Builders of small outdoor machines, such as snow ploughs, sprayers and carrying robots, want to buy a rubber tracked chassis instead of developing one. They fit their own two gearmotors, battery, floor and body, drive each track separately by roller chain from inside the chassis, and steer by skidding. We supply the chassis bare, 500 a year, and sell tracks and wheels as spares.

It works in snow, wet grass and grit from −20 to +40 °C. Builders' workshops and their customers have only hand tools, and must be able to tension a track in place and change one.

We are a rubber and plastics moulder with a small steel welding shop. We can pay for one tool per kind of moulded piece, and we have no machine that takes a whole frame after welding.

| Need | Target or limit |
|---|---|
| Length × width × height | at most 580 × 720 × 300 mm |
| Mass, to ship as one parcel | at most 30 kg |
| Buyer's drives, battery and load | 22 kg |
| Free space inside, open above and below | at least 220 long × 280 wide × 125 mm high |
| Ground clearance between the tracks | at least 40 mm |
| Mean ground pressure, loaded | at most 10 kPa |
| Buyer's drive | 20 N m peak at each track's drive shaft; keys to DIN 6885 |
| Turning | on the spot, at a ground friction of 0.8 |
| Shock | landing at 3 g on one track |
| Spread in track length as made | ±0.8 % |
| Works cost | about €280 |

---

## What the ground does to it

I budget 25 kg for the chassis, so it weighs 47 kg loaded.

- Landing at 3 g on the two wheels of one track: 47 × 9.81 × 3 / 2 = 692 N, taken as 700 N a wheel.
- Skidding sideways on two wheels: 0.8 × 461 N / 2, or 185 N a wheel.
- Peak pull: 20 N m at a 105 mm pitch radius gives 190 N a track.

## Wheel size and track length

The track has a 60 mm pitch. A wheel with 11 pegs has a pitch radius of 11 × 60 / 2π = 105.0 mm. Half the belt (3.5 mm) and the 13 mm tread put the axle 121.5 mm above the ground. A 144 mm high frame centred there clears the ground by 49.5 mm. Ten pegs would leave 40.0 mm, with nothing for tread wear. Twelve would fit too, but add 19 mm of height that nothing here needs. Thirteen, with a slack upper run arched by 21 mm, would stand 302 mm high.

Nineteen pitches would leave 219 mm between the axles at the short end of the take-up, just under the limit. Twenty leave 249 mm. The loop is then 1,200 mm, and at 268 mm axle spacing its slack arches the upper run by 21 mm.

The pressure limit needs tracks 86 mm wide. I take 118 mm: 461 N / (2 × 118 × 268 mm²) = 7.3 kPa.

With all the weight under the wheels, a turn on the spot needs 0.8 × 461 N × 0.134 m = 49 N m. The tracks are 524 mm apart, so each pulls 94 N, or 9.9 N m at its axle. The drives give 20.

## Two axles that must not lock the tracks together

| Choice | Options | Result |
|---|---|---|
| Axles | both wheels fixed on each through axle | locks the tracks together; no steering |
| | four stub axles | each wheel's whole overhung moment goes into one side plate |
| | **through axles, each keyed to one wheel, the other idling** | chosen |
| Bearings | seats bored in the frame | we can't machine a welded frame |
| | **bought self-aligning flange units** | chosen |
| Axle diameter | 12 mm | 215 MPa in bending on landing; 200 allowed |
| | **15 mm** | 110 MPa |
| | 20 mm | adds 0.6 kg an axle for strength that isn't needed |
| Track drive | friction on smooth wheels | needs a tight track, and slips when wet |
| | **pegs pushing rubber lugs** | works with a slack track |

The rear axle drives the right track and the front axle the left one. An idler slides on its axle only while the tracks run at different speeds. The price is that, going forward, the right track pulls through its lower run and the left one through its upper run.

## Keeping the wheel upright between the lugs

The wheel's middle is 52 mm outboard of the outer bearing's middle, so a landing bends the axle with 700 × 52 = 36.4 N m. With 20 N m of drive torque, the 14.98 mm bar sees 110 MPa bending and 30 MPa shear, 122 MPa combined.

With one bearing a side, 420 mm apart, the axle would tilt by ML/3EI = 0.010 rad. That is 1.0 mm at the rim, and play in an idling hub adds 0.2 mm. The rim has only 1.15 mm a side between the lugs. So a second unit stands back to back with the first, on the inner face of the plate, and also takes the chain's pull. If the pair takes the whole moment, the outer bearing carries 700 × 87 / 35 = 1.74 kN, against a static rating of 6.65 kN. The axle's own tilt falls to 36.4 N m × (35/3 + 52/2) mm / EI = 0.0027 rad, or 0.3 mm at the rim. The plate's flexing adds to that, and has to be measured in the landing test.

This makes eight units, about 3.9 kg, and four bearings in line on each axle. They stay loose on their bolts until the axle has drawn them into line.

## Taking up the track

The nominal track is taut at 270.2 mm axle spacing, and ±0.8 % moves that by 4.8 mm each way. Slots in the side plates let each axle move 6 mm, for a spacing of 264 to 276 mm. At full travel a bearing's ear still clears the end plate by 1.5 mm, which sets the frame length at 412 mm.

Behind each front wheel, an M6 screw in a welded lug pushes the outer bearing forward. The front M10 bolts have serrated heads outside and nuts inside the box, so they are eased from inside with the wheels on. At 45 N m and a friction of 0.15, two of them hold 6.8 kN. The rear M8 bolts enter thread inserts in the inner housings, and hold 4.3 kN at 23 N m. A landing asks for 1.74 kN.

## One wheel for four places

The cost aim rules out a second tool for separate driving and idling wheels. Every wheel is moulded round the same bronze sleeve, which has a keyway. A driving wheel has a key in it; an idler has grease. On the key, 20 N m / 7.5 mm = 2,670 N bears on about 27 × 2 mm, or 49 MPa; even cast phosphor bronze yields only at about 130 MPa. If one end of one peg takes the full torque, it sees 210 N at 12 mm, about 20 MPa at its root, before the notch there is counted.

A washer and an M5 cross bolt keep each wheel on.

## Pieces and how they are made

| Piece | Material | Process | What it asks of the shape |
|---|---|---|---|
| Side plate, 5 mm | S235 | laser cut | flat; all adjustment in slots |
| End plate, 10 mm | S235 | laser cut | plain rectangle |
| Take-up lug, 5 mm | S235 | laser cut | square foot to weld |
| Track | natural rubber round bought aramid and nylon plies | cured on an oval core | drafted tread |
| Wheel | PA6-GF30 | injection moulded | pockets open to the two faces; walls about 3 mm |
| Hub sleeve | phosphor bronze | turned, knurled, broached | through keyway |
| Axle | C45 bright bar | ends skimmed, then milled | keyways and cross holes in line |

At 1,000 side plates a year, laser cutting needs no press tool. Bearing units, fasteners, wheel keys, washers and plies are bought. There are no cables or hoses.

Curing to the oval strains the belt's skin by 3.5 / 105 = 3.3 % round a wheel, more than a round core would. I accept that.

## Assembly and the buyer's sprocket

1. Weld and paint the frame, with the bearing seats masked. Fit the take-up screws.
2. Bolt on the bearings finger tight, and slide the axles through.
3. Tighten the bolts from outside while no wheel is in the way, then the bearings' set screws. Fit the wheel keys.
4. Spread each track over two wheels, and slide all three on together. Fit washers and cross bolts, then set the slack.

To change a track, take off its two cross bolts and washers and draw wheels and track off together. Each axle has a 5 × 25 mm keyway beside an inner bearing for the buyer's sprocket. A split sprocket goes on in place. A solid one means taking the wheels off and drawing the axle back.

## Check against the brief

| Target | Verdict |
|---|---|
| Size | met: 513 × 642 × 265 mm; 521 mm long at full take-up, about 291 mm high with the longest track at the closest axle setting |
| Mass | met: about 25 kg, estimated |
| 22 kg carried | counted in the landing, skid and pressure sums; not shown until the side plates and wheels are tested |
| Free space | met: 249 × 313 × 144 mm at the closest axle setting |
| Ground clearance | met: 49.5 mm |
| Ground pressure | met: 7.4 kPa at the closest axle setting |
| 20 N m drive | axle and key pass; the pegs' fatigue in damp nylon, the sleeve's hold in it and lug wear to be tested |
| DIN 6885 keys | met |
| Turning | met on torque: 10.2 N m needed of 20 at full take-up; wheel ribs under side load to be tested |
| 3 g landing | axle and bearings pass; side plates, estimated at 80 to 110 MPa of 140 allowed, and wheels to be tested |
| Track spread | met for tracks paired by length: 264 to 276 mm against 265.4 to 275.0 needed, which leaves the longest pair 1 mm for later stretch; missed for a long and a short one together |
| Hand-tool tensioning and track change | met; 6 mm of axle travel with the wheels on, but the longest pair has 1 mm of it left, so stretch in use has to be measured |
| −20 to +40 °C, wet and grit | to be tested |
| Cost | not costed; served by stock bearings, one wheel for all places and laser-cut plates; all pieces and labour to be priced against €280 before release |

Weak spots:

- Only the front axle adjusts with the wheels on. Resetting the rear one means taking them off.
- Both tracks share the two axles, so they must be paired by length, spares too. We therefore have to measure each track after curing and brand its length into the belt's inner face, between two lugs and outboard of the pegs, where no wheel rubs. The brand, not in the model yet, is to be 0.5 mm deep, in 1.25 mm of rubber over the inner ply; how far a spare may differ from a worn partner has to be tested.
- Apart from a 20 mm hole in the middle of each side plate, the frame has no mounting holes for the buyer's drives and floor; the buyer drills them.
- The unpainted bearing seats can rust. They need a coat of wax once the bolts are tight, which the assembly order doesn't have yet.
- The end plates weigh 4.3 kg each, and are the first place to look for mass.
- The tracks are unguarded, and can draw a hand in between lugs and wheels. The buyer must cover them before the machine runs, and the instructions sent with each chassis must say so. The covers are part of the buyer's body, so the chassis has none.

design.py (build123d, millimetres) builds the pieces and their assembly, and ends with product, the parts list, where each made piece names the folder of its shop programs. Its other words: bodies: what moves as one, the first standing still; joins: how the copies of a body hold; joints: a tree, each at 0 in the pose drawn; couples: gears, screws, belts and cables; rolls: how it runs on the floor; order: each copy with the way it comes from, and how far; show: about six seconds of the product at work; along: threaded on before the wire is fixed; carries: the load of its use; yearly: how many are made in a year; spec: the ratings, loads, sizes and flows of such a product.

FILE: design.py
"""Rubber tracked chassis: a welded plate box, two plain axles, four like wheels, and two endless tracks.

Each axle is keyed to one of its wheels, and the other idles on it: the rear axle drives the right track, the front axle the left one.
It is sold bare. The buyer keys one sprocket onto each axle inside the box (a split one goes on in place), guards the tracks, and steers by skidding.
x runs across, from the right track to the left one; the front is -y.
"""

import math

from build123d import *


ON_BASE = (Align.CENTER, Align.CENTER, Align.MIN)
HANGING = (Align.CENTER, Align.CENTER, Align.MAX)

# Track, 118 x 60 x 20. Heights count from the pitch line, where the cord lies.
TRACK_W = 118
PITCH = 60
LINKS = 20
PEGS = 11
AXLE_SPACING = 268
ARCH = 18  # degrees at which the slack upper run leaves the wheels
FIRST_LINK = -23  # along the pitch line, from the crown of the arch toward the front
BELT_T = 7
PLY_W, PLY_T = 108, 1.2  # aramid cord ply, with 5 of rubber over each edge
FABRIC_T, FABRIC_AT = 0.5, 2  # a fabric ply over the cord and one under it
BLEEDER = 0.4  # under a bar, one thread leads each ply's trapped air out of the mould, and stays in, cut flush
TREAD_H = 13
TREAD_DRAFT = 12
RECESS_DEPTH = 2
BAR_MIDDLE = 9  # the bar stands square to the belt so far ahead of its ends
# Halves of the tread's top outlines: (across, forward)
BAR = [(0, 13.5), (8, 13.5), (19, 8), (27, 6), (29, 1.5), (55, -5.5), (55, 5), (40, 7.5), (38, 11), (25, 12), (23, 15.5), (7, 26), (0, 26)]
BAR_END_RECESS = [(31.5, 3.5), (52.5, -2), (52.5, 2.5), (31.5, 7)]
BAR_NOSE_RECESS = [(0, 16), (8.5, 16), (16.5, 12.5), (18, 15.5), (6, 23), (0, 23)]
BLOCK = [(0, -7), (5, -7), (10, -10), (13, -7), (13, -2), (6, 4), (0, 4)]
BLOCK_RECESS = [(0, -4.5), (5.5, -4.5), (9.5, -6.5), (10.5, -3), (5, 1.5), (0, 1.5)]
FINE_RIBS, FINE_FIRST, FINE_STEP = 11, 11, 4.3
FINE_ROOT, FINE_TOP, FINE_H = 4, 1.4, 1
FINE_FROM, FINE_TO = 14, 57
LUG_H = 19
LUG_FROM, LUG_TO, LUG_ROOT = 13, 58, 25  # across, and its length along the belt
LUG_TIP_FROM, LUG_TIP_TO, LUG_TIP = 16, 29, 5  # the flanks lean 27 degrees, along the path on which a peg comes in
LUG_TIP_R = 2.5
SUNK = 1  # lugs and ribs start inside the belt, which curves away under them

PITCH_R = PEGS * PITCH / (2 * math.pi)
ARCH_R = AXLE_SPACING / 2 / math.sin(math.radians(ARCH)) + PITCH_R
ARCH_END = ARCH_R * math.radians(ARCH)
WRAP_END = ARCH_END + PITCH_R * math.radians(180 - ARCH)
LOOP = 2 * WRAP_END + AXLE_SPACING
LINK_AT = [FIRST_LINK + k * LOOP / LINKS for k in range(LINKS)]
AXLE_Z = PITCH_R + BELT_T / 2 + TREAD_H

# Frame
FRAME_L = 412  # so that the bearings have room to take up the track
FRAME_W, FRAME_H = 390, 144
SIDE_T, END_T = 5, 10
END_L = FRAME_W - 2 * SIDE_T
SPARE_HOLE = 20
AXLE_HOLE = 30
BOLT_HOLE = 11
SLACKEN, TIGHTEN = 2, 4  # each axle slides so far in its slots, for tracks from 1 % short to 1 % long
SLOT_X, SLOT_TRAVEL = (AXLE_SPACING + TIGHTEN - SLACKEN) / 2, SLACKEN + TIGHTEN
EDGE_BREAK = 0.4
TRACK_GAP = 8
TRACK_X = FRAME_W / 2 + TRACK_GAP + TRACK_W / 2

# Flange bearing unit: oval housing 204 to ISO 3228, with a UC202 insert
FLANGE_L, FLANGE_W, FLANGE_T = 113, 60, 12
FLANGE_BOLTS, FLANGE_HOLE = 90, 11.5
EARS = (-FLANGE_BOLTS / 2, FLANGE_BOLTS / 2)
BOSS_H, BOSS_D = 25.5, 57
INSERT_Z, INSERT_D, INSERT_W = 15, 47, 17
RING_D, RING_L, RING_SHORT, BORE = 28.2, 31, 12.7, 15
RING_END = INSERT_Z - RING_SHORT + RING_L
GRUB_D, GRUB_L, GRUB_Z = 6, 6, RING_END - 4.8
GRUB_ANGLES = (-60, 60)
NIPPLE_D, NIPPLE_DEEP, NIPPLE_AF = 6, 5.5, 7  # DIN 71412 A, M6
NIPPLE_SEAT = Rot(0, 0, -50) * Pos(FLANGE_W / 2 + 2, 0, INSERT_Z + 1) * Rot(0, 90, 0)

# Wheel. z points outward from the middle of the track.
WHEEL_R, RIM_W = 101.5, 24
WALL = 3
WHEEL_DRAFT = 1
DISC_R, DISC_Z = 52, 8
RIB_T, RIB_DRAFT, RIB_RISE_R = 2.4, 0.75, 88
CORNER_R, ROOT_R = 1.2, 0.8
SHOULDER = 0.4  # round the pegs and the hub, where they leave the wheel's face
PEG_R, PEG_D, PEG_L = 95, 12, 24
PEG_CORE = 7.8  # cored from the inner end for an even wall
PEG_LAG = 9  # degrees from a lug's middle to the peg that bears on it
HUB_D, HUB_END = 31, -26
SPRUE_R, SPRUE_PAD = 18.5, 3.2  # the melt comes in at the end of a rib on the hub, where nothing passes
SPRUE_TURN = 180

# Axle: bright drawn bar. z counts from the middle of the chassis toward the keyed wheel.
AXLE_D, AXLE_L = 14.98, 592  # 15 h9, for the UC202 inserts
STUB_D, STUB_L = 14.92, 67  # 15 d9: both ends are skimmed to run in the hub sleeves
LEAD_IN = 0.5
CROSS_Z, CROSS_HOLE = 13.2, 5.3  # from the middle of the track; the cross bolts only keep the wheels on

# Hub sleeve: a bronze bush, sunk in the wheel behind a thrust washer
WASHER_D, WASHER_T = 24, 2.5  # ISO 7092, size 14
SLEEVE_D, SLEEVE_CHAMFER = 25, 0.5
SLEEVE_FROM, SLEEVE_TO = -32.5, 6
GROOVE_Z, GROOVE_W, GROOVE_D = -10, 3, 23
KNURL_FROM, KNURL_TO = -23, 3

# Keys to DIN 6885 A, 5 x 5, in line with the cross bolts
KEY_W, KEY_DEPTH, HUB_KEY_DEPTH = 5, 3, 2.3
WHEEL_KEY_L, WHEEL_KEY_Z = 32, -13
DRIVE_KEY_L, DRIVE_KEY_AT = 25, 138  # for the buyer's sprocket, close to the inner bearing, which takes the chain's pull
KEYWAYS = ((DRIVE_KEY_AT, DRIVE_KEY_L), (TRACK_X + WHEEL_KEY_Z, WHEEL_KEY_L))

# Take-up: behind each front wheel, a screw in a welded lug pushes the outer bearing forward
TAKE_UP_D, TAKE_UP_L, TAKE_UP_HOLE = 6, 35, 6.6
TAKE_UP_AF, TAKE_UP_HEAD_H, TAKE_UP_NUT_H = 10, 4, 5.2
TAKE_UP_Z, TAKE_UP_GAP = 9, 12  # from the side plate to the screw, and from the bearing's ear to the lug
TAKE_UP_LUG_L, TAKE_UP_LUG_R = 30, 4

# Fasteners
BOLT_D, BOLT_PITCH, BOLT_L = 10, 1.5, 45
BOLT_AF, BOLT_RIM = 15, 1.5  # DIN 6921 head and DIN 6923 nut: across flats, and the edge of the flange
BOLT_HEAD_D, BOLT_HEAD_H = 22.3, 9.2
NUT_D, NUT_H = 21.8, 10
REAR_BOLT_D, REAR_BOLT_PITCH, REAR_BOLT_L = 8, 1.25, 25
REAR_BOLT_AF, REAR_HEAD_D, REAR_HEAD_H = 13, 18, 8.1
EAR_THREAD_D, EAR_THREAD_PITCH, EAR_THREAD_L = 12, 1.5, 9  # the self-tapping insert that an 11.5 hole in cast iron takes
CROSS_BOLT_D, CROSS_BOLT_L = 5, 25


def station(s):
    """The plane on the pitch line, s from the crown: x across, y the way the track runs, z outward."""
    s = (s + LOOP / 2) % LOOP - LOOP / 2
    way, run = math.copysign(1, s), abs(s)
    if run < ARCH_END:
        turn = run / ARCH_R
        ahead, up = ARCH_R * math.sin(turn), ARCH_R * math.cos(turn) - (ARCH_R - PITCH_R) * math.cos(math.radians(ARCH))
    elif run < WRAP_END:
        turn = math.radians(ARCH) + (run - ARCH_END) / PITCH_R
        ahead, up = AXLE_SPACING / 2 + PITCH_R * math.sin(turn), PITCH_R * math.cos(turn)
    else:
        turn = math.pi
        ahead, up = LOOP / 2 - run, -PITCH_R
    return Plane((0, -way * ahead, up), x_dir=(-1, 0, 0), z_dir=(0, -way * math.sin(turn), math.cos(turn)))


def side_view(s, height):
    """(y, z) of a point of the track."""
    point = station(s).offset(height).origin
    return point.Y, point.Z


def loop_area(height):
    """All that lies inside the line at that height over the pitch line."""
    wrap = (ARCH_END, (ARCH_END + WRAP_END) / 2, WRAP_END)
    with BuildSketch() as area:
        with BuildLine():
            ThreePointArc(*(side_view(s, height) for s in (-ARCH_END, 0, ARCH_END)))
            ThreePointArc(*(side_view(s, height) for s in wrap))
            ThreePointArc(*(side_view(-s, height) for s in wrap))
            Line(side_view(WRAP_END, height), side_view(-WRAP_END, height))
        make_face()
    return area.sketch


def band(thickness, width, height=0):
    """An endless strip, so high over the pitch line."""
    outside, inside = loop_area(height + thickness / 2), loop_area(height - thickness / 2)
    with BuildPart() as strip:
        with BuildSketch(Plane.YZ):
            add(outside)
            add(inside, mode=Mode.SUBTRACT)
        extrude(amount=width / 2, both=True)
    return strip.part


def both_halves(half):
    """The whole outline from its half, which starts and ends on the middle."""
    return half[1:-1] + [(-x, y) for x, y in half[-2:0:-1]]


def tread(outline, *recesses):
    """A bar or block of the tread, drafted from its recessed top down into the belt."""
    top = Plane.XY.offset(BELT_T / 2 + TREAD_H)
    with BuildPart() as bar:
        with BuildSketch(top):
            Polygon(*outline, align=None)
        extrude(amount=PLY_T - top.origin.Z)
        draft(bar.faces().filter_by(Axis.Z, reverse=True), top, TREAD_DRAFT)
        for recess in recesses:
            with BuildSketch(top):
                Polygon(*recess, align=None)
                mirror(about=Plane.YZ)
            extrude(amount=-RECESS_DEPTH, taper=TREAD_DRAFT, mode=Mode.SUBTRACT)
    return bar.part


def drive_lugs():
    """One pitch of drive lugs: two wedges that guide the wheel's rim between them."""
    with BuildPart() as lugs:
        with BuildSketch(Plane.XY.offset(SUNK - BELT_T / 2)):
            with Locations((LUG_FROM, 0)):
                Rectangle(LUG_TO - LUG_FROM, LUG_ROOT, align=(Align.MIN, Align.CENTER))
        with BuildSketch(Plane.XY.offset(-BELT_T / 2 - LUG_H)):
            with Locations((LUG_TIP_FROM, 0)):
                Rectangle(LUG_TIP_TO - LUG_TIP_FROM, LUG_TIP, align=(Align.MIN, Align.CENTER))
        loft(ruled=True)
        fillet(lugs.edges().group_by(Axis.Z)[0].filter_by(Axis.X), LUG_TIP_R)
        mirror(about=Plane.YZ)
    return lugs.part


def fine_ribs():
    """The fine cross ribs between the bars, in two bands."""
    root, crest = BELT_T / 2 - SUNK, BELT_T / 2 + FINE_H
    with BuildPart() as ribs:
        with BuildSketch(Plane.ZY.offset(-FINE_FROM)):
            Polygon((root, FINE_ROOT / 2), (crest, FINE_TOP / 2), (crest, -FINE_TOP / 2), (root, -FINE_ROOT / 2), align=None)
        extrude(amount=FINE_FROM - FINE_TO)
        mirror(about=Plane.YZ)
    return ribs.part


def ply(thickness, height, link):
    """A ply, with its bleeder thread at that link."""
    strip = band(thickness, PLY_W, height)
    with BuildPart() as layer:
        add(strip)
        with Locations(station(LINK_AT[link]).offset(height)):
            Box(TRACK_W / 2, BLEEDER, BLEEDER, align=(Align.MAX, Align.CENTER, Align.CENTER))
    return layer.part


def make_inner_fabric():
    return ply(FABRIC_T, -FABRIC_AT, -1)


def make_cord_ply():
    return ply(PLY_T, 0, 0)


def make_outer_fabric():
    return ply(FABRIC_T, FABRIC_AT, 1)


def make_track():
    """The track is cured on an oval core, in the shape in which it lies on its wheels, and not on a round drum"""
    belt, lugs, ribs = band(BELT_T, TRACK_W), drive_lugs(), fine_ribs()
    bar, block = tread(both_halves(BAR), BAR_END_RECESS, BAR_NOSE_RECESS), tread(both_halves(BLOCK), BLOCK_RECESS)
    plies = [make_inner_fabric(), make_cord_ply(), make_outer_fabric()]
    with BuildPart() as track:
        add(belt)
        with Locations(*(station(s + BAR_MIDDLE).location * Pos(0, -BAR_MIDDLE, 0) for s in LINK_AT)):
            add(bar)
        with Locations(*(station(s) for s in LINK_AT)):
            add([block, lugs])
        add(plies, mode=Mode.SUBTRACT)
        with Locations(*(station(s + FINE_FIRST + k * FINE_STEP) for s in LINK_AT for k in range(FINE_RIBS))):
            add(ribs)
    return track.part


def make_side_plate():
    with BuildPart() as plate:
        with BuildSketch():
            Rectangle(FRAME_L, FRAME_H)
            Circle(SPARE_HOLE / 2, mode=Mode.SUBTRACT)
        extrude(amount=SIDE_T)
        chamfer(plate.edges().filter_by(Plane.XY), EDGE_BREAK)
        with BuildSketch():
            with Locations((-SLOT_X, 0), (SLOT_X, 0)):
                SlotCenterToCenter(SLOT_TRAVEL, AXLE_HOLE)
                with Locations(*((x, 0) for x in EARS)):
                    SlotCenterToCenter(SLOT_TRAVEL, BOLT_HOLE)
        extrude(amount=SIDE_T, mode=Mode.SUBTRACT)
    return plate.part


def make_end_plate():
    with BuildPart() as plate:
        with BuildSketch():
            Rectangle(END_L, FRAME_H)
        extrude(amount=END_T)
        chamfer(plate.edges().filter_by(Plane.XY), EDGE_BREAK)
    return plate.part


def make_take_up_lug():
    with BuildPart() as lug:
        with BuildSketch() as outline:
            Rectangle(TAKE_UP_LUG_L, 2 * TAKE_UP_Z)
            fillet(outline.vertices().group_by(Axis.Y)[-1], TAKE_UP_LUG_R)
            Circle(TAKE_UP_HOLE / 2, mode=Mode.SUBTRACT)
        extrude(amount=SIDE_T)
    return lug.part


def pocket(inner_r, outer_r, floor, depth):
    """The hollow between two ribs, drafted up from its floor, with all corners rounded."""
    with BuildPart() as hollow:
        with BuildSketch(Plane.XY.offset(floor)) as outline:
            Polygon((0, 0), *(Vector(2 * outer_r, 0).rotate(Axis.Z, turn) for turn in (0, 360 / PEGS)), align=None)
            Circle(outer_r, mode=Mode.INTERSECT)
            Circle(inner_r, mode=Mode.SUBTRACT)
            with PolarLocations(WHEEL_R / 2, PEGS):
                Rectangle(WHEEL_R, RIB_T, mode=Mode.SUBTRACT)
            with PolarLocations(PEG_R, PEGS):
                Circle(PEG_D / 2 + SHOULDER, mode=Mode.SUBTRACT)
            fillet(outline.vertices(), CORNER_R)
        extrude(amount=depth)
        draft(hollow.faces().filter_by(Axis.Z, reverse=True), Plane.XY.offset(floor), -math.copysign(RIB_DRAFT, depth))
        fillet(hollow.edges().filter_by_position(Axis.Z, floor - 0.01, floor + 0.01), ROOT_R)
    return hollow.part


def wheel_blank():
    """The wheel without the room for its sleeve. The mould parts in the middle of the rim."""
    lean = math.tan(math.radians(WHEEL_DRAFT))
    edge, back = RIM_W / 2, DISC_Z - WALL
    pockets = [pocket(DISC_R, WHEEL_R - WALL, way * WALL / 2, way * edge) for way in (1, -1)]
    behind_disc = pocket(HUB_D / 2 + SHOULDER, DISC_R - WALL, back, -back - edge - 1)
    pockets.append(behind_disc.rotate(Axis.Z, 180 / PEGS))  # its ribs meet the ring between the outer ones
    with BuildPart() as wheel:
        with BuildSketch(Plane.XZ):  # hub, flat disc, and ribs that rise to the rim
            Polygon(
                (0, DISC_Z), (DISC_R, DISC_Z), (RIB_RISE_R, edge), (WHEEL_R - lean * edge, edge), (WHEEL_R, 0),
                (WHEEL_R - lean * edge, -edge), (HUB_D / 2, -edge), (HUB_D / 2 + lean * (edge + HUB_END), HUB_END), (0, HUB_END),
                align=None,
            )
        revolve(axis=Axis.Z)
        with PolarLocations(0, PEGS):
            add(pockets, mode=Mode.SUBTRACT)
        with BuildSketch():  # pegs that push the track's lugs
            with PolarLocations(PEG_R, PEGS):
                Circle(PEG_D / 2)
        extrude(amount=PEG_L, both=True, taper=WHEEL_DRAFT)
        with BuildSketch(Plane.XY.offset(-PEG_L)):
            with PolarLocations(PEG_R, PEGS):
                Circle(PEG_CORE / 2)
        extrude(amount=2 * PEG_L - WALL, taper=RIB_DRAFT, mode=Mode.SUBTRACT)
        with BuildSketch(Plane.XY.offset(HUB_END)):  # the rib that takes the sprue
            with PolarLocations(SLEEVE_D / 2, 1, SPRUE_TURN):
                SlotCenterPoint((0, 0), (SPRUE_R - SLEEVE_D / 2, 0), SPRUE_PAD)
        extrude(amount=back + ROOT_R - HUB_END, taper=-RIB_DRAFT)
        with Locations((0, 0, SLEEVE_TO)):  # the thrust washer lies sunk in the disc
            Cylinder(SLEEVE_D / 2, DISC_Z - SLEEVE_TO, align=ON_BASE, mode=Mode.SUBTRACT)
    return wheel.part


def sleeve_outside():
    """The sleeve before it is bored. Its knurl and groove key it into the wheel."""
    with BuildPart() as sleeve:
        with Locations((0, 0, SLEEVE_FROM)):
            Cylinder(SLEEVE_D / 2, SLEEVE_TO - SLEEVE_FROM, align=ON_BASE)
        with BuildSketch(Plane.XY.offset(GROOVE_Z)):
            Circle(SLEEVE_D / 2)
            Circle(GROOVE_D / 2, mode=Mode.SUBTRACT)
        extrude(amount=GROOVE_W / 2, both=True, mode=Mode.SUBTRACT)
    return sleeve.part


def make_wheel():
    blank, sleeve = wheel_blank(), sleeve_outside()
    with BuildPart() as wheel:
        add(blank)
        add(sleeve, mode=Mode.SUBTRACT)
    return wheel.part


def make_hub_sleeve():
    """In a driving wheel the keyway takes the key. In an idler it is packed with lithium grease, and the bore runs on the axle."""
    outside = sleeve_outside()
    with BuildPart() as sleeve:
        add(outside)
        Cylinder(BORE / 2, -2 * SLEEVE_FROM, mode=Mode.SUBTRACT)  # 15 H7
        rims = sleeve.edges().filter_by(GeomType.CIRCLE).group_by(Axis.Z)
        chamfer([*rims[0], rims[-1].sort_by(SortBy.RADIUS)[0]], SLEEVE_CHAMFER)
        Box(BORE / 2 + HUB_KEY_DEPTH, KEY_W, -2 * SLEEVE_FROM, align=(Align.MIN, Align.CENTER, Align.CENTER), mode=Mode.SUBTRACT)  # keyway, 5 JS9
    return sleeve.part


def key_seat(z):
    """The floor of a keyway in the axle: x along the axle, z outward."""
    return Plane((BORE / 2 - KEY_DEPTH, 0, z), x_dir=(0, 0, 1), z_dir=(1, 0, 0))


def make_axle():
    with BuildPart() as axle:
        Cylinder(STUB_D / 2, AXLE_L, rotation=(0, 0, 90))
        chamfer(axle.edges().filter_by(GeomType.CIRCLE), LEAD_IN)
        Cylinder(AXLE_D / 2, AXLE_L - 2 * STUB_L, rotation=(0, 0, 90))
        with Locations(*((0, 0, way * (TRACK_X + CROSS_Z)) for way in (-1, 1))):
            Cylinder(CROSS_HOLE / 2, 2 * AXLE_D, rotation=(0, 90, 0), mode=Mode.SUBTRACT)
        for z, length in KEYWAYS:  # 5 N9
            with BuildSketch(key_seat(z)):
                SlotOverall(length, KEY_W)
            extrude(amount=KEY_DEPTH, mode=Mode.SUBTRACT)
    return axle.part


def make_wheel_key():
    with BuildPart() as key:
        with BuildSketch():
            SlotOverall(WHEEL_KEY_L, KEY_W)
        extrude(amount=KEY_W)
        chamfer(key.edges().filter_by(Plane.XY), 0.3)
    return key.part


def make_thrust_washer():
    with BuildPart() as washer:
        Cylinder(WASHER_D / 2, WASHER_T, align=ON_BASE)
        Cylinder(BORE / 2, WASHER_T, align=ON_BASE, mode=Mode.SUBTRACT)
    return washer.part


def make_bearing_housing():
    ears = [(x, 0) for x in EARS]
    ear_r = (FLANGE_L - FLANGE_BOLTS) / 2
    slope = math.acos((FLANGE_W / 2 - ear_r) / (FLANGE_BOLTS / 2))
    on_boss, on_ear = Vector(math.cos(slope), math.sin(slope)) * FLANGE_W / 2, Vector(math.cos(slope), math.sin(slope)) * ear_r + ears[1]
    with BuildPart() as housing:
        with BuildSketch():
            with BuildLine():
                RadiusArc((0, FLANGE_W / 2), on_boss, FLANGE_W / 2)
                Line(on_boss, on_ear)
                RadiusArc(on_ear, (FLANGE_L / 2, 0), ear_r)
                mirror(about=Plane.XZ)
                mirror(about=Plane.YZ)
            make_face()
        extrude(amount=BOSS_H)
        with BuildSketch(Plane.XZ) as boss:  # the boss flares into the ears
            Polygon((0, 0), (FLANGE_L, 0), (FLANGE_L, FLANGE_T), (BOSS_D / 2 + 1, FLANGE_T), (BOSS_D / 2, BOSS_H), (0, BOSS_H), align=None)
            fillet(boss.vertices().group_by(Axis.Y)[1].sort_by(Axis.X)[0], 5)
            fillet(boss.vertices().group_by(Axis.Y)[-1].sort_by(Axis.X)[-1], 2)
        revolve(axis=Axis.Z, mode=Mode.INTERSECT)
        with Locations(NIPPLE_SEAT):
            Cylinder(5, 8, align=HANGING)
            Cylinder(NIPPLE_D / 2, NIPPLE_DEEP + 2, align=HANGING, mode=Mode.SUBTRACT)
            Cylinder(1.5, FLANGE_W / 2, align=HANGING, mode=Mode.SUBTRACT)  # the grease way
        with Locations((0, 0, INSERT_Z)):
            Sphere(INSERT_D / 2 + 0.05, mode=Mode.SUBTRACT)  # the insert swivels in this seat
        Cylinder(INSERT_D / 2 + 2, INSERT_Z - INSERT_W / 2, align=ON_BASE, mode=Mode.SUBTRACT)  # the back is hollow
        with Locations(*ears):
            Cylinder(FLANGE_HOLE / 2, FLANGE_T, align=ON_BASE, mode=Mode.SUBTRACT)
    return housing.part


def make_rear_inner_housing():
    """The same stock housing, with the threads that its two inserts cut as they are driven in."""
    stock = make_bearing_housing()
    with BuildPart() as housing:
        add(stock)
        with Locations(*((x, 0) for x in EARS)):
            Cylinder(EAR_THREAD_D / 2, EAR_THREAD_L, align=ON_BASE, mode=Mode.SUBTRACT)
    return housing.part


def make_bearing_outer_ring():
    """With its balls, cage and two rubber seals."""
    with BuildPart() as ring:
        with Locations((0, 0, INSERT_Z)):
            Sphere(INSERT_D / 2)
            Cylinder(INSERT_D, INSERT_W, mode=Mode.INTERSECT)
            Cylinder(RING_D / 2 + 0.05, INSERT_W, mode=Mode.SUBTRACT)
            with Locations((0, 0, -INSERT_W / 2), (0, 0, INSERT_W / 2)):
                Cylinder(INSERT_D / 2 - 4, 2.4, mode=Mode.SUBTRACT)  # the seals lie a little deep
    return ring.part


def grub_seat(turn, radius):
    """On the inner ring, facing outward along a set screw."""
    return Rot(0, 0, turn) * Pos(radius, 0, GRUB_Z) * Rot(0, 90, 0)


def make_bearing_inner_ring():
    with BuildPart() as ring:
        with Locations((0, 0, RING_END)):
            Cylinder(RING_D / 2, RING_L, align=HANGING)
            Cylinder(BORE / 2, RING_L, align=HANGING, mode=Mode.SUBTRACT)
        chamfer(ring.edges().filter_by(GeomType.CIRCLE), 0.6)
        with Locations(*(grub_seat(turn, 0) for turn in GRUB_ANGLES)):
            Cylinder(GRUB_D / 2, RING_D, align=ON_BASE, mode=Mode.SUBTRACT)
    return ring.part


def make_grease_nipple():
    with BuildPart() as nipple:
        Cylinder(NIPPLE_D / 2, NIPPLE_DEEP, align=HANGING)
        with BuildSketch():
            RegularPolygon(NIPPLE_AF / 2, 6, major_radius=False)
        extrude(amount=3)
        with BuildSketch(Plane.XZ):
            Polygon((0, 3), (3, 3), (2.45, 4.4), (2.45, 5.8), (3.25, 6.8), (3.25, 7.9), (1.6, 10.5), (1, 10.5), (1, 10), (0, 10), align=None)
        revolve(axis=Axis.Z)
        with Locations((0, 0, -NIPPLE_DEEP)):
            Cylinder(1.25, NIPPLE_DEEP + 3, align=ON_BASE, mode=Mode.SUBTRACT)
    return nipple.part


def hexagon(across_flats, height):
    """A bolt's head or a nut's body, with chamfered corners."""
    corner = across_flats / math.sqrt(3)
    drop = (corner - across_flats / 2) * 0.8
    with BuildPart() as body:
        with BuildSketch():
            RegularPolygon(corner, 6)
        extrude(amount=height)
        with BuildSketch(Plane.XZ):
            flat = across_flats / 2 - 0.05
            Polygon((0, 0), (flat, 0), (corner + 0.1, drop), (corner + 0.1, height - drop), (flat, height), (0, height), align=None)
        revolve(axis=Axis.Z, mode=Mode.INTERSECT)
    return body.part


def make_hex_bolt(thread, length, across_flats, head_h):
    """ISO 4017."""
    head = hexagon(across_flats, head_h)
    with BuildPart() as bolt:
        Cylinder(thread / 2, length, align=HANGING)
        chamfer(bolt.edges().group_by(Axis.Z)[0], 0.6)
        add(head)
    return bolt.part


def make_hex_nut(thread, across_flats, height):
    """ISO 4032."""
    body = hexagon(across_flats, height)
    with BuildPart() as nut:
        add(body)
        Cylinder(thread / 2, height, align=ON_BASE, mode=Mode.SUBTRACT)
    return nut.part


def make_lock_nut(thread, across_flats, body_h, height):
    """ISO 7040."""
    body = hexagon(across_flats, body_h)
    with BuildPart() as nut:
        add(body)
        with Locations((0, 0, body_h)):
            Cone(0.47 * across_flats, 0.4 * across_flats, height - body_h, align=ON_BASE)
        Cylinder(thread / 2, height, align=ON_BASE, mode=Mode.SUBTRACT)
    return nut.part


def flanged_hexagon(across_flats, diameter, height):
    """A head or nut with its flange. The teeth under the flange are left off"""
    body = hexagon(across_flats, height)
    with BuildPart() as head:
        add(body)
        Cylinder(diameter / 2, BOLT_RIM, align=ON_BASE)
        with Locations((0, 0, BOLT_RIM)):
            Cone(diameter / 2, across_flats / 2 - 0.5, BOLT_RIM, align=ON_BASE)
    return head.part


def make_flange_bolt(thread, length, across_flats, head_d, head_h):
    """DIN 6921."""
    head = flanged_hexagon(across_flats, head_d, head_h)
    with BuildPart() as bolt:
        Cylinder(thread / 2, length, align=HANGING)
        chamfer(bolt.edges().group_by(Axis.Z)[0], 1)
        add(head)
    return bolt.part


def make_flange_nut():
    """DIN 6923, M10."""
    body = flanged_hexagon(BOLT_AF, NUT_D, NUT_H)
    with BuildPart() as nut:
        add(body)
        Cylinder(BOLT_D / 2, NUT_H, align=ON_BASE, mode=Mode.SUBTRACT)
    return nut.part


def make_thread_insert():
    """It cuts its own thread in an ear of a stock housing, from the back."""
    with BuildPart() as insert:
        Cylinder(EAR_THREAD_D / 2, EAR_THREAD_L, align=ON_BASE)
        chamfer(insert.edges().group_by(Axis.Z)[-1], 0.4)
        Cylinder(REAR_BOLT_D / 2, EAR_THREAD_L, align=ON_BASE, mode=Mode.SUBTRACT)
    return insert.part


def make_set_screw():
    """ISO 4026, M6."""
    with BuildPart() as screw:
        Cylinder(GRUB_D / 2, GRUB_L, align=HANGING)
        chamfer(screw.edges().group_by(Axis.Z)[0], 0.6)
        with BuildSketch():
            RegularPolygon(1.5, 6, major_radius=False)
        extrude(amount=-2.3, mode=Mode.SUBTRACT)
    return screw.part


# The four corners, in the order of their copies: (side, end), each -1 or 1 along x and y.
FRONT, REAR = [(-1, -1), (1, -1)], [(-1, 1), (1, 1)]
WHEELS = ["right front wheel", "left front wheel", "right rear wheel", "left rear wheel"]
OUTER, INNER = 1, -1
KEYED = {2: FRONT[1], 3: REAR[0]}  # the wheels that the front and the rear axle drive; the other two idle, so that the tracks run apart


def cross_bolt_way(end):
    """The way the cross bolt's head points. A front peg pushes a lug, and a lug pushes a rear peg."""
    lug = station(LINK_AT[4] if end < 0 else LINK_AT[-3]).z_dir
    pegs_back = 2 if end < 0 else -1
    return lug.rotate(Axis.X, end * PEG_LAG - pegs_back * 360 / PEGS)


def on_axle(side, end, out=0, facing=OUTER):
    """A place that turns with the axle, so far out from the middle: z along the axle, x along the cross bolt."""
    return Plane((side * out, end * AXLE_SPACING / 2, AXLE_Z), x_dir=cross_bolt_way(end), z_dir=(side * facing, 0, 0)).location


def plate_face(face):
    return FRAME_W / 2 - (SIDE_T if face == INNER else 0)


def on_plate(side, end, face):
    """A bearing's place on the outer or inner face of a side plate. Its nipple points toward the middle."""
    return Plane((side * plate_face(face), end * AXLE_SPACING / 2, AXLE_Z), x_dir=(0, -end, 0), z_dir=(side * face, 0, 0)).location


def on_ears(corners, face, height=FLANGE_T):
    return [on_plate(*corner, face) * Pos(x, 0, height) for corner in corners for x in EARS]


def on_take_up(side, back):
    """A place on the take-up screw's axis, so far behind the tip of the bearing's ear: z points to the rear, y away from the plate."""
    origin = (side * (FRAME_W / 2 + TAKE_UP_Z), (FLANGE_L - AXLE_SPACING) / 2 + back, AXLE_Z)
    return Plane(origin, x_dir=(0, 0, side), z_dir=(0, 1, 0)).location


if __name__ == "__main__":
    side_plate, end_plate, lug, track = make_side_plate(), make_end_plate(), make_take_up_lug(), make_track()
    inner_fabric, cord_ply, outer_fabric = make_inner_fabric(), make_cord_ply(), make_outer_fabric()
    wheel, sleeve, axle, key, washer = make_wheel(), make_hub_sleeve(), make_axle(), make_wheel_key(), make_thrust_washer()
    housing, outer_ring, inner_ring = make_bearing_housing(), make_bearing_outer_ring(), make_bearing_inner_ring()
    nipple, set_screw = make_grease_nipple(), make_set_screw()
    rear_housing, thread_insert = make_rear_inner_housing(), make_thread_insert()
    front_bolt, lock_nut = make_flange_bolt(BOLT_D, BOLT_L, BOLT_AF, BOLT_HEAD_D, BOLT_HEAD_H), make_flange_nut()
    rear_bolt = make_flange_bolt(REAR_BOLT_D, REAR_BOLT_L, REAR_BOLT_AF, REAR_HEAD_D, REAR_HEAD_H)
    cross_bolt, cross_nut = make_hex_bolt(CROSS_BOLT_D, CROSS_BOLT_L, 8, 3.5), make_lock_nut(CROSS_BOLT_D, 8, 4.7, 6.2)
    take_up_screw = make_hex_bolt(TAKE_UP_D, TAKE_UP_L, TAKE_UP_AF, TAKE_UP_HEAD_H)
    take_up_nut = make_hex_nut(TAKE_UP_D, TAKE_UP_AF, TAKE_UP_NUT_H)

    # The bearings stand back to back, one on each face of the side plate: the outer one takes the wheel's load, the inner one the chain's pull.
    # All bolts go in from outside. The front ones take nuts inside the box, which are eased to take up the track.
    # The rear inner ears' holes stay open: their bolts end 4 deep inside them, in thread inserts
    bearings = [(*corner, face) for face in (OUTER, INNER) for corner in FRONT + REAR]
    rings = [on_axle(side, end, plate_face(face), face) for side, end, face in bearings]
    hubs = [on_axle(*corner, TRACK_X) for corner in FRONT + REAR]
    loops = [Pos(side * TRACK_X, 0, AXLE_Z) for side in (-1, 1)]
    assembly = Compound(children=[
        *[Plane((x, 0, AXLE_Z), x_dir=(0, -1, 0), z_dir=(-1, 0, 0)).location * side_plate for x in (-END_L / 2, FRAME_W / 2)],  # Side plate
        *[Plane((0, y, AXLE_Z), x_dir=(1, 0, 0), z_dir=(0, -1, 0)).location * end_plate for y in (END_T - FRAME_L / 2, FRAME_L / 2)],  # End plate
        *[on_take_up(side, TAKE_UP_GAP) * lug for side in (-1, 1)],  # Take-up lug
        *[on_take_up(side, TAKE_UP_L) * take_up_screw for side in (-1, 1)],  # Take-up screw
        *[on_take_up(side, TAKE_UP_GAP + back) * take_up_nut for side in (-1, 1) for back in (-TAKE_UP_NUT_H, SIDE_T)],  # Take-up nut
        *[on_plate(*bearing) * housing for bearing in bearings[:-2]],  # Bearing housing
        *[on_plate(*bearing) * rear_housing for bearing in bearings[-2:]],  # Rear inner housing
        *[on_plate(*bearing) * outer_ring for bearing in bearings],  # Bearing outer ring
        *[place * inner_ring for place in rings],  # Bearing inner ring
        *[place * grub_seat(turn, AXLE_D / 2 + GRUB_L) * set_screw for place in rings for turn in GRUB_ANGLES],  # Set screw
        *[on_plate(*bearing) * NIPPLE_SEAT * nipple for bearing in bearings],  # Grease nipple
        *[place * front_bolt for place in on_ears(FRONT, OUTER)],  # Front bolt
        *[place * lock_nut for place in on_ears(FRONT, INNER)],  # Lock nut
        *[place * rear_bolt for place in on_ears(REAR, OUTER)],  # Rear bolt
        *[place * thread_insert for place in on_ears(REAR, INNER, 0)],  # Thread insert
        *[on_axle(*corner) * axle for corner in KEYED.values()],  # Axle
        *[on_axle(*corner, TRACK_X) * key_seat(WHEEL_KEY_Z).location * key for corner in KEYED.values()],  # Wheel key
        *[place * sleeve for place in hubs],  # Hub sleeve
        *[place * wheel for place in hubs],  # Wheel
        *[place * Pos(0, 0, SLEEVE_TO) * washer for place in hubs],  # Thrust washer
        *[place * Pos(STUB_D / 2, 0, CROSS_Z) * Rot(0, 90, 0) * cross_bolt for place in hubs],  # Cross bolt
        *[place * Pos(-STUB_D / 2, 0, CROSS_Z) * Rot(0, -90, 0) * cross_nut for place in hubs],  # Cross nut
        *[place * track for place in loops],  # Track
        *[place * inner_fabric for place in loops],  # Inner fabric
        *[place * cord_ply for place in loops],  # Cord ply
        *[place * outer_fabric for place in loops],  # Outer fabric
    ])


def copies(piece, *numbers):
    return [f"{piece}-{n}" for n in numbers]


def tapped(place, d, pitch, depth):
    """A female thread that goes down the z axis of a place."""
    return {"male": False, "d": d, "pitch": pitch, "from": list(place.position), "to": list((place * Pos(0, 0, -depth)).position)}


def put(names, place, travel):
    """A step of the order: the copies come down the z axis of a place."""
    return {"put": names, "from": list(Plane(place).z_dir), "travel": travel}


def turning_with(n):
    """The copies that turn with a wheel: an idler has only its sleeve, and a keyed wheel takes the whole axle along."""
    names = [f"Wheel-{n}", f"Hub sleeve-{n}"]
    if n in KEYED:
        axle = (n + 1) // 2
        names += [f"Axle-{axle}", f"Wheel key-{axle}"]
        for k in (2 * axle - 1, 2 * axle):
            names += [f"{piece}-{k}" for piece in ("Thrust washer", "Cross bolt", "Cross nut")]
            names += copies("Bearing inner ring", k, k + 4) + copies("Set screw", 2 * k - 1, 2 * k, 2 * k + 7, 2 * k + 8)
    return names


def bearing_steps(n, side, end, face):
    """A bearing unit takes its nipple on the bench, a rear inner one also its thread inserts, and is then laid on the plate."""
    place = on_plate(side, end, face)
    housing, inserts = f"Bearing housing-{n}", []
    if (side, end) in REAR and face == INNER:
        k = REAR.index((side, end)) + 1
        housing, inserts = f"Rear inner housing-{k}", [put(copies("Thread insert", 2 * k - 1, 2 * k), on_plate(side, end, OUTER), 15)]
    unit = [{"put": [housing, f"Bearing outer ring-{n}", f"Bearing inner ring-{n}"]}, put([f"Grease nipple-{n}"], place * NIPPLE_SEAT, 15), *inserts]
    return [{"group": f"bearing {n}", "steps": unit}, put([f"@bearing {n}"], place, 60)]


def corner_steps(n, side, end):
    """Two bearings and their bolts, which stay finger tight."""
    outward, inward, pair = on_plate(side, end, OUTER), on_plate(side, end, INNER), (2 * n - 1, 2 * n)
    steps = bearing_steps(n, side, end, OUTER) + bearing_steps(n + 4, side, end, INNER)
    if end < 0:
        return steps + [put(copies("Front bolt", *pair), outward, 70), put(copies("Lock nut", *pair), inward, 30)]
    return steps + [put(copies("Rear bolt", *(k - 4 for k in pair)), outward, 50)]


def take_up_steps(n):
    """The screw, with its lock nut run up, goes through the lug and takes the thrust nut."""
    screw = [{"put": [f"Take-up screw-{n}"]}, {"put": [f"Take-up nut-{2 * n}"], "from": [0, -1, 0], "travel": TAKE_UP_L}]
    return [
        {"group": f"take-up {n}", "steps": screw},
        {"put": [f"@take-up {n}"], "from": [0, 1, 0], "travel": TAKE_UP_L},
        {"put": [f"Take-up nut-{2 * n - 1}"], "from": [0, -1, 0], "travel": TAKE_UP_L},
    ]


def axle_steps(axle, side, end):
    """The axle slides through its four loose bearings and draws them into line.

    Then the bolts take their torque (M10 45 N m, M8 23), while no wheel is in the way.
    Only then are the set screws run down, so that the bolts put no end load on the bearings. The wheel's key follows.
    """
    steps = [put([f"Axle-{axle}"], on_axle(side, end), AXLE_L)]
    steps += [
        put([f"Set screw-{2 * ring - 1 + k}"], on_axle(way, end, 0, face) * grub_seat(turn, 0), 12)
        for n, way in ((2 * axle - 1, -1), (2 * axle, 1)) for ring, face in ((n, OUTER), (n + 4, INNER)) for k, turn in enumerate(GRUB_ANGLES)
    ]
    return steps + [put([f"Wheel key-{axle}"], on_axle(side, end) * key_seat(0).location, 12)]


def track_steps(n, side):
    """The track is spread over its two wheels, and the three slide onto the axles together, in the slack of the upper run."""
    steps = []
    for k in (n, n + 2):
        steps += [{"group": f"wheel {k}", "steps": [{"put": [f"Hub sleeve-{k}"]}, {"put": [f"Wheel-{k}"], "from": [side, 0, 0], "travel": 60}]}]
    steps += [
        {"group": f"track {n}", "steps": [{"put": [f"{layer}-{n}" for layer in PLIES]}, {"put": [f"Track-{n}"], "in_place": "poured"}]},
        {"group": f"side {n}", "steps": [
            {"put": [f"@wheel {n}"]},
            {"put": [f"@wheel {n + 2}"], "from": [side, 0, 0], "travel": 70},
            {"put": [f"@track {n}"], "in_place": "opened"},  # it stays endless, and is only spread
        ]},
        {"put": [f"@side {n}"], "from": [side, 0, 0], "travel": 120},
    ]
    for k, end in ((n, -1), (n + 2, 1)):
        steps += [
            {"put": [f"Thrust washer-{k}"], "from": [side, 0, 0], "travel": 35},
            {"put": [f"Cross bolt-{k}"], "from": list(cross_bolt_way(end)), "travel": CROSS_BOLT_L + 2},
            {"put": [f"Cross nut-{k}"], "from": list(-cross_bolt_way(end)), "travel": 15},
        ]
    return steps


def flange_bolt(d, pitch, length, grams):
    return {
        "bought": f"serrated hex flange bolt M{d} x {length}, class 8.8, zinc plated, DIN 6921", "material": "steel, class 8.8", "finish": BLACK_ZINC, "grams": grams,
        "threads": [{"male": True, "d": d, "pitch": pitch, "from": [0, 0, -2 * pitch], "to": [0, 0, -length]}],
    }


UNIT = "two-bolt flange ball bearing, FL204 housing with UC202 insert, 15 mm bore"  # its set screws and nipple are drawn apart
HOUSING = {"bought": UNIT, "material": "cast iron", "finish": "#ebe4d2 paint", "grams": 290}
NIPPLE_THREAD = tapped(NIPPLE_SEAT, NIPPLE_D, 1, NIPPLE_DEEP + 2)
FRAME = {"material": "mild steel S235", "finish": "#74726f paint"}
BLACK_ZINC = "#26262a zinc steel"
FABRIC = {"material": "fabric", "finish": "grey fabric", "grams": 70}
PLIES = ("Inner fabric", "Cord ply", "Outer fabric")
UNDER_WHEELS = {f"Wheel-{n}": [-TRACK_X, end * AXLE_SPACING / 2, AXLE_Z - WHEEL_R] for n, end in ((1, -1), (3, 1))}  # an idler and a keyed wheel
NUMBERED = list(enumerate(FRONT + REAR, 1))

product = {
    "name": "Rubber tracked chassis platform",
    "yearly": 500,
    "pieces": {
        "Side plate": {"folder": "side_plate", **FRAME},
        "End plate": {"folder": "end_plate", **FRAME},
        "Take-up lug": {"folder": "take_up_lug", **FRAME},
        "Track": {"folder": "track", "material": "rubber NR", "finish": "black rubber"},
        "Wheel": {"folder": "wheel", "material": "PA6-GF30", "finish": "black plastic"},
        "Hub sleeve": {"folder": "hub_sleeve", "material": "phosphor bronze", "finish": "bronze"},
        "Axle": {"folder": "axle", "material": "steel C45", "finish": "#807e7e zinc steel"},
        "Thrust washer": {"bought": f"small plain washer {BORE} x {WASHER_D} x {WASHER_T}, 200 HV, ISO 7092", "material": "steel", "finish": BLACK_ZINC, "grams": 5.4},
        "Wheel key": {"bought": f"parallel key DIN6885 A {KEY_W} x {KEY_W} x {WHEEL_KEY_L}, steel C45", "material": "steel C45", "finish": "bright steel", "grams": 6},
        # The plies come on the roll, and are lapped to their loops as the track is built up
        "Cord ply": {"bought": "rubberised aramid cord fabric 108 x 1.2, endless 1200", "material": "fabric", "finish": "yellow fabric", "grams": 180},
        "Inner fabric": {**FABRIC, "bought": "rubberised nylon fabric 108 x 0.5, endless 1188"},
        "Outer fabric": {**FABRIC, "bought": "rubberised nylon fabric 108 x 0.5, endless 1213"},
        "Bearing housing": {**HOUSING, "threads": [NIPPLE_THREAD]},
        "Rear inner housing": {
            **HOUSING, "threads": [NIPPLE_THREAD, *(tapped(Pos(x, 0, 0) * Rot(180, 0, 0), EAR_THREAD_D, EAR_THREAD_PITCH, EAR_THREAD_L) for x in EARS)],
        },
        "Bearing outer ring": {"bought": UNIT, "material": "bearing steel 100Cr6 with rubber seals", "finish": "black rubber", "grams": 110},
        "Bearing inner ring": {
            "bought": UNIT, "material": "bearing steel 100Cr6", "finish": "blackened steel", "grams": 90,
            "threads": [tapped(grub_seat(turn, RING_D / 2), GRUB_D, 1, (RING_D - BORE) / 2) for turn in GRUB_ANGLES],
        },
        "Grease nipple": {
            "bought": "straight cone-head grease nipple M6x1", "material": "zinc steel", "finish": "zinc steel", "grams": 3.1,
            "threads": [{"male": True, "d": NIPPLE_D, "pitch": 1, "from": [0, 0, -NIPPLE_DEEP], "to": [0, 0, 0]}],
        },
        "Set screw": {"bought": f"ISO4026 M{GRUB_D}x{GRUB_L}", "finish": "blackened steel"},
        "Front bolt": flange_bolt(BOLT_D, BOLT_PITCH, BOLT_L, 40),
        "Rear bolt": flange_bolt(REAR_BOLT_D, REAR_BOLT_PITCH, REAR_BOLT_L, 18.7),
        "Thread insert": {
            "bought": f"self-tapping thread insert for cast iron, M{REAR_BOLT_D} inside, {EAR_THREAD_D} outside, {EAR_THREAD_L} long",
            "material": "case-hardened steel", "finish": BLACK_ZINC, "grams": 4.3,
            "threads": [
                {"male": True, "d": EAR_THREAD_D, "pitch": EAR_THREAD_PITCH, "from": [0, 0, 0], "to": [0, 0, EAR_THREAD_L]},
                tapped(Pos(0, 0, EAR_THREAD_L), REAR_BOLT_D, REAR_BOLT_PITCH, EAR_THREAD_L),
            ],
        },
        "Lock nut": {
            "bought": f"serrated flange nut M{BOLT_D}, class 8, zinc plated, DIN 6923", "material": "steel, class 8", "finish": "zinc steel", "grams": 13,
            "threads": [tapped(Pos(0, 0, NUT_H), BOLT_D, BOLT_PITCH, NUT_H)],
        },
        "Take-up screw": {"bought": f"ISO4017 M{TAKE_UP_D}x{TAKE_UP_L}", "finish": BLACK_ZINC},
        "Take-up nut": {"bought": f"ISO4032 M{TAKE_UP_D}", "finish": BLACK_ZINC},
        "Cross bolt": {"bought": f"ISO4017 M{CROSS_BOLT_D}x{CROSS_BOLT_L}", "finish": "#c9a24d zinc steel"},  # class 8.8
        "Cross nut": {"bought": f"ISO7040 M{CROSS_BOLT_D}", "finish": "#c9a24d zinc steel"},
    },
    "bodies": {
        "frame": copies("Side plate", 1, 2) + copies("End plate", 1, 2),
        **{name: turning_with(n) for n, name in enumerate(WHEELS, 1)},
    },
    "joins": [
        # MIG: outside a full-depth seam in a ground vee, dressed flush; inside a 4 x 45 fillet over the bearing's ear and one under it
        *[[f"End plate-{end}", f"Side plate-{side}", "weld"] for end in (1, 2) for side in (1, 2)],
        *[[f"Take-up lug-{n}", f"Side plate-{n}", "weld"] for n in (1, 2)],  # MIG, a fillet of 3 on each side
        *[[f"Wheel-{n}", f"Hub sleeve-{n}", "overmould"] for n, _ in NUMBERED],
        *[[f"Track-{n}", f"{layer}-{n}", "overmould"] for n in (1, 2) for layer in PLIES],
    ],
    # The bearings count as frame: their slots are a setting that their bolts clamp, and no joint
    # An idler runs on its axle, and slides on it only in a turn; its angle counts from the frame
    "joints": [
        {"name": name, "type": "hinge", "on": "frame", "moves": name, "at": [side * FRAME_W / 2, end * AXLE_SPACING / 2, AXLE_Z], "axis": [1, 0, 0]}
        for name, (side, end) in zip(WHEELS, FRONT + REAR)
    ],
    "couples": [
        {"follows": WHEELS[idler - 1], "drive": WHEELS[keyed - 1], "between": copies("Wheel", idler, keyed), "belt": f"Track-{n}"}
        for n, idler, keyed in ((1, 1, 3), (2, 4, 2))
    ],
    # The wheels roll on the tracks' lower runs, 660 mm a turn, and the chassis also pivots by skidding
    "rolls": {"along": [0, -1, 0], "wheels": [[name, f"Wheel-{n}"] for n, name in enumerate(WHEELS, 1)]},
    "order": [
        {"put": ["Side plate-1"]},
        {"put": copies("End plate", 1, 2), "from": [1, 0, 0], "travel": 30},
        {"put": ["Side plate-2"], "from": [1, 0, 0], "travel": 30},
        *[{"put": [f"Take-up lug-{n}"], "from": [side, 0, 0], "travel": 20} for n, side in ((1, -1), (2, 1))],
        *take_up_steps(1),
        *take_up_steps(2),
        *[step for n, corner in NUMBERED for step in corner_steps(n, *corner)],
        *[step for n, corner in enumerate(KEYED.values(), 1) for step in axle_steps(n, *corner)],
        *track_steps(1, -1),
        *track_steps(2, 1),
    ],
    "show": [
        {"move": {"roll": PEGS * PITCH}, "seconds": 2.5},
        {"move": {"roll": -PEGS * PITCH / 2}, "seconds": 2.5},
        {"move": {"roll": 0}, "seconds": 1.5},
    ],
    "carries": [{"on": copies("Side plate", 1, 2) + copies("End plate", 1, 2), "newtons": 220}],  # the buyer's drives, battery and load
    # No drives, boards or cables: the chassis is sold without motors, battery or wiring.
    "spec": {
        "grams": 25000,
        "size": [642, 513, 265],
        "loads": [
            *[{"joint": WHEELS[n - 1], "newton_metres": 20} for n in KEYED],  # peak of the buyer's drives
            *[{"on": wheel, "newtons": 700, "way": [0, 0, 1], "at": at} for wheel, at in UNDER_WHEELS.items()],  # 47 kg landing at 3 g on two wheels
            *[{"on": wheel, "newtons": 185, "way": [1, 0, 0], "at": at} for wheel, at in UNDER_WHEELS.items()],  # skidding sideways on two wheels
        ],
    },
}
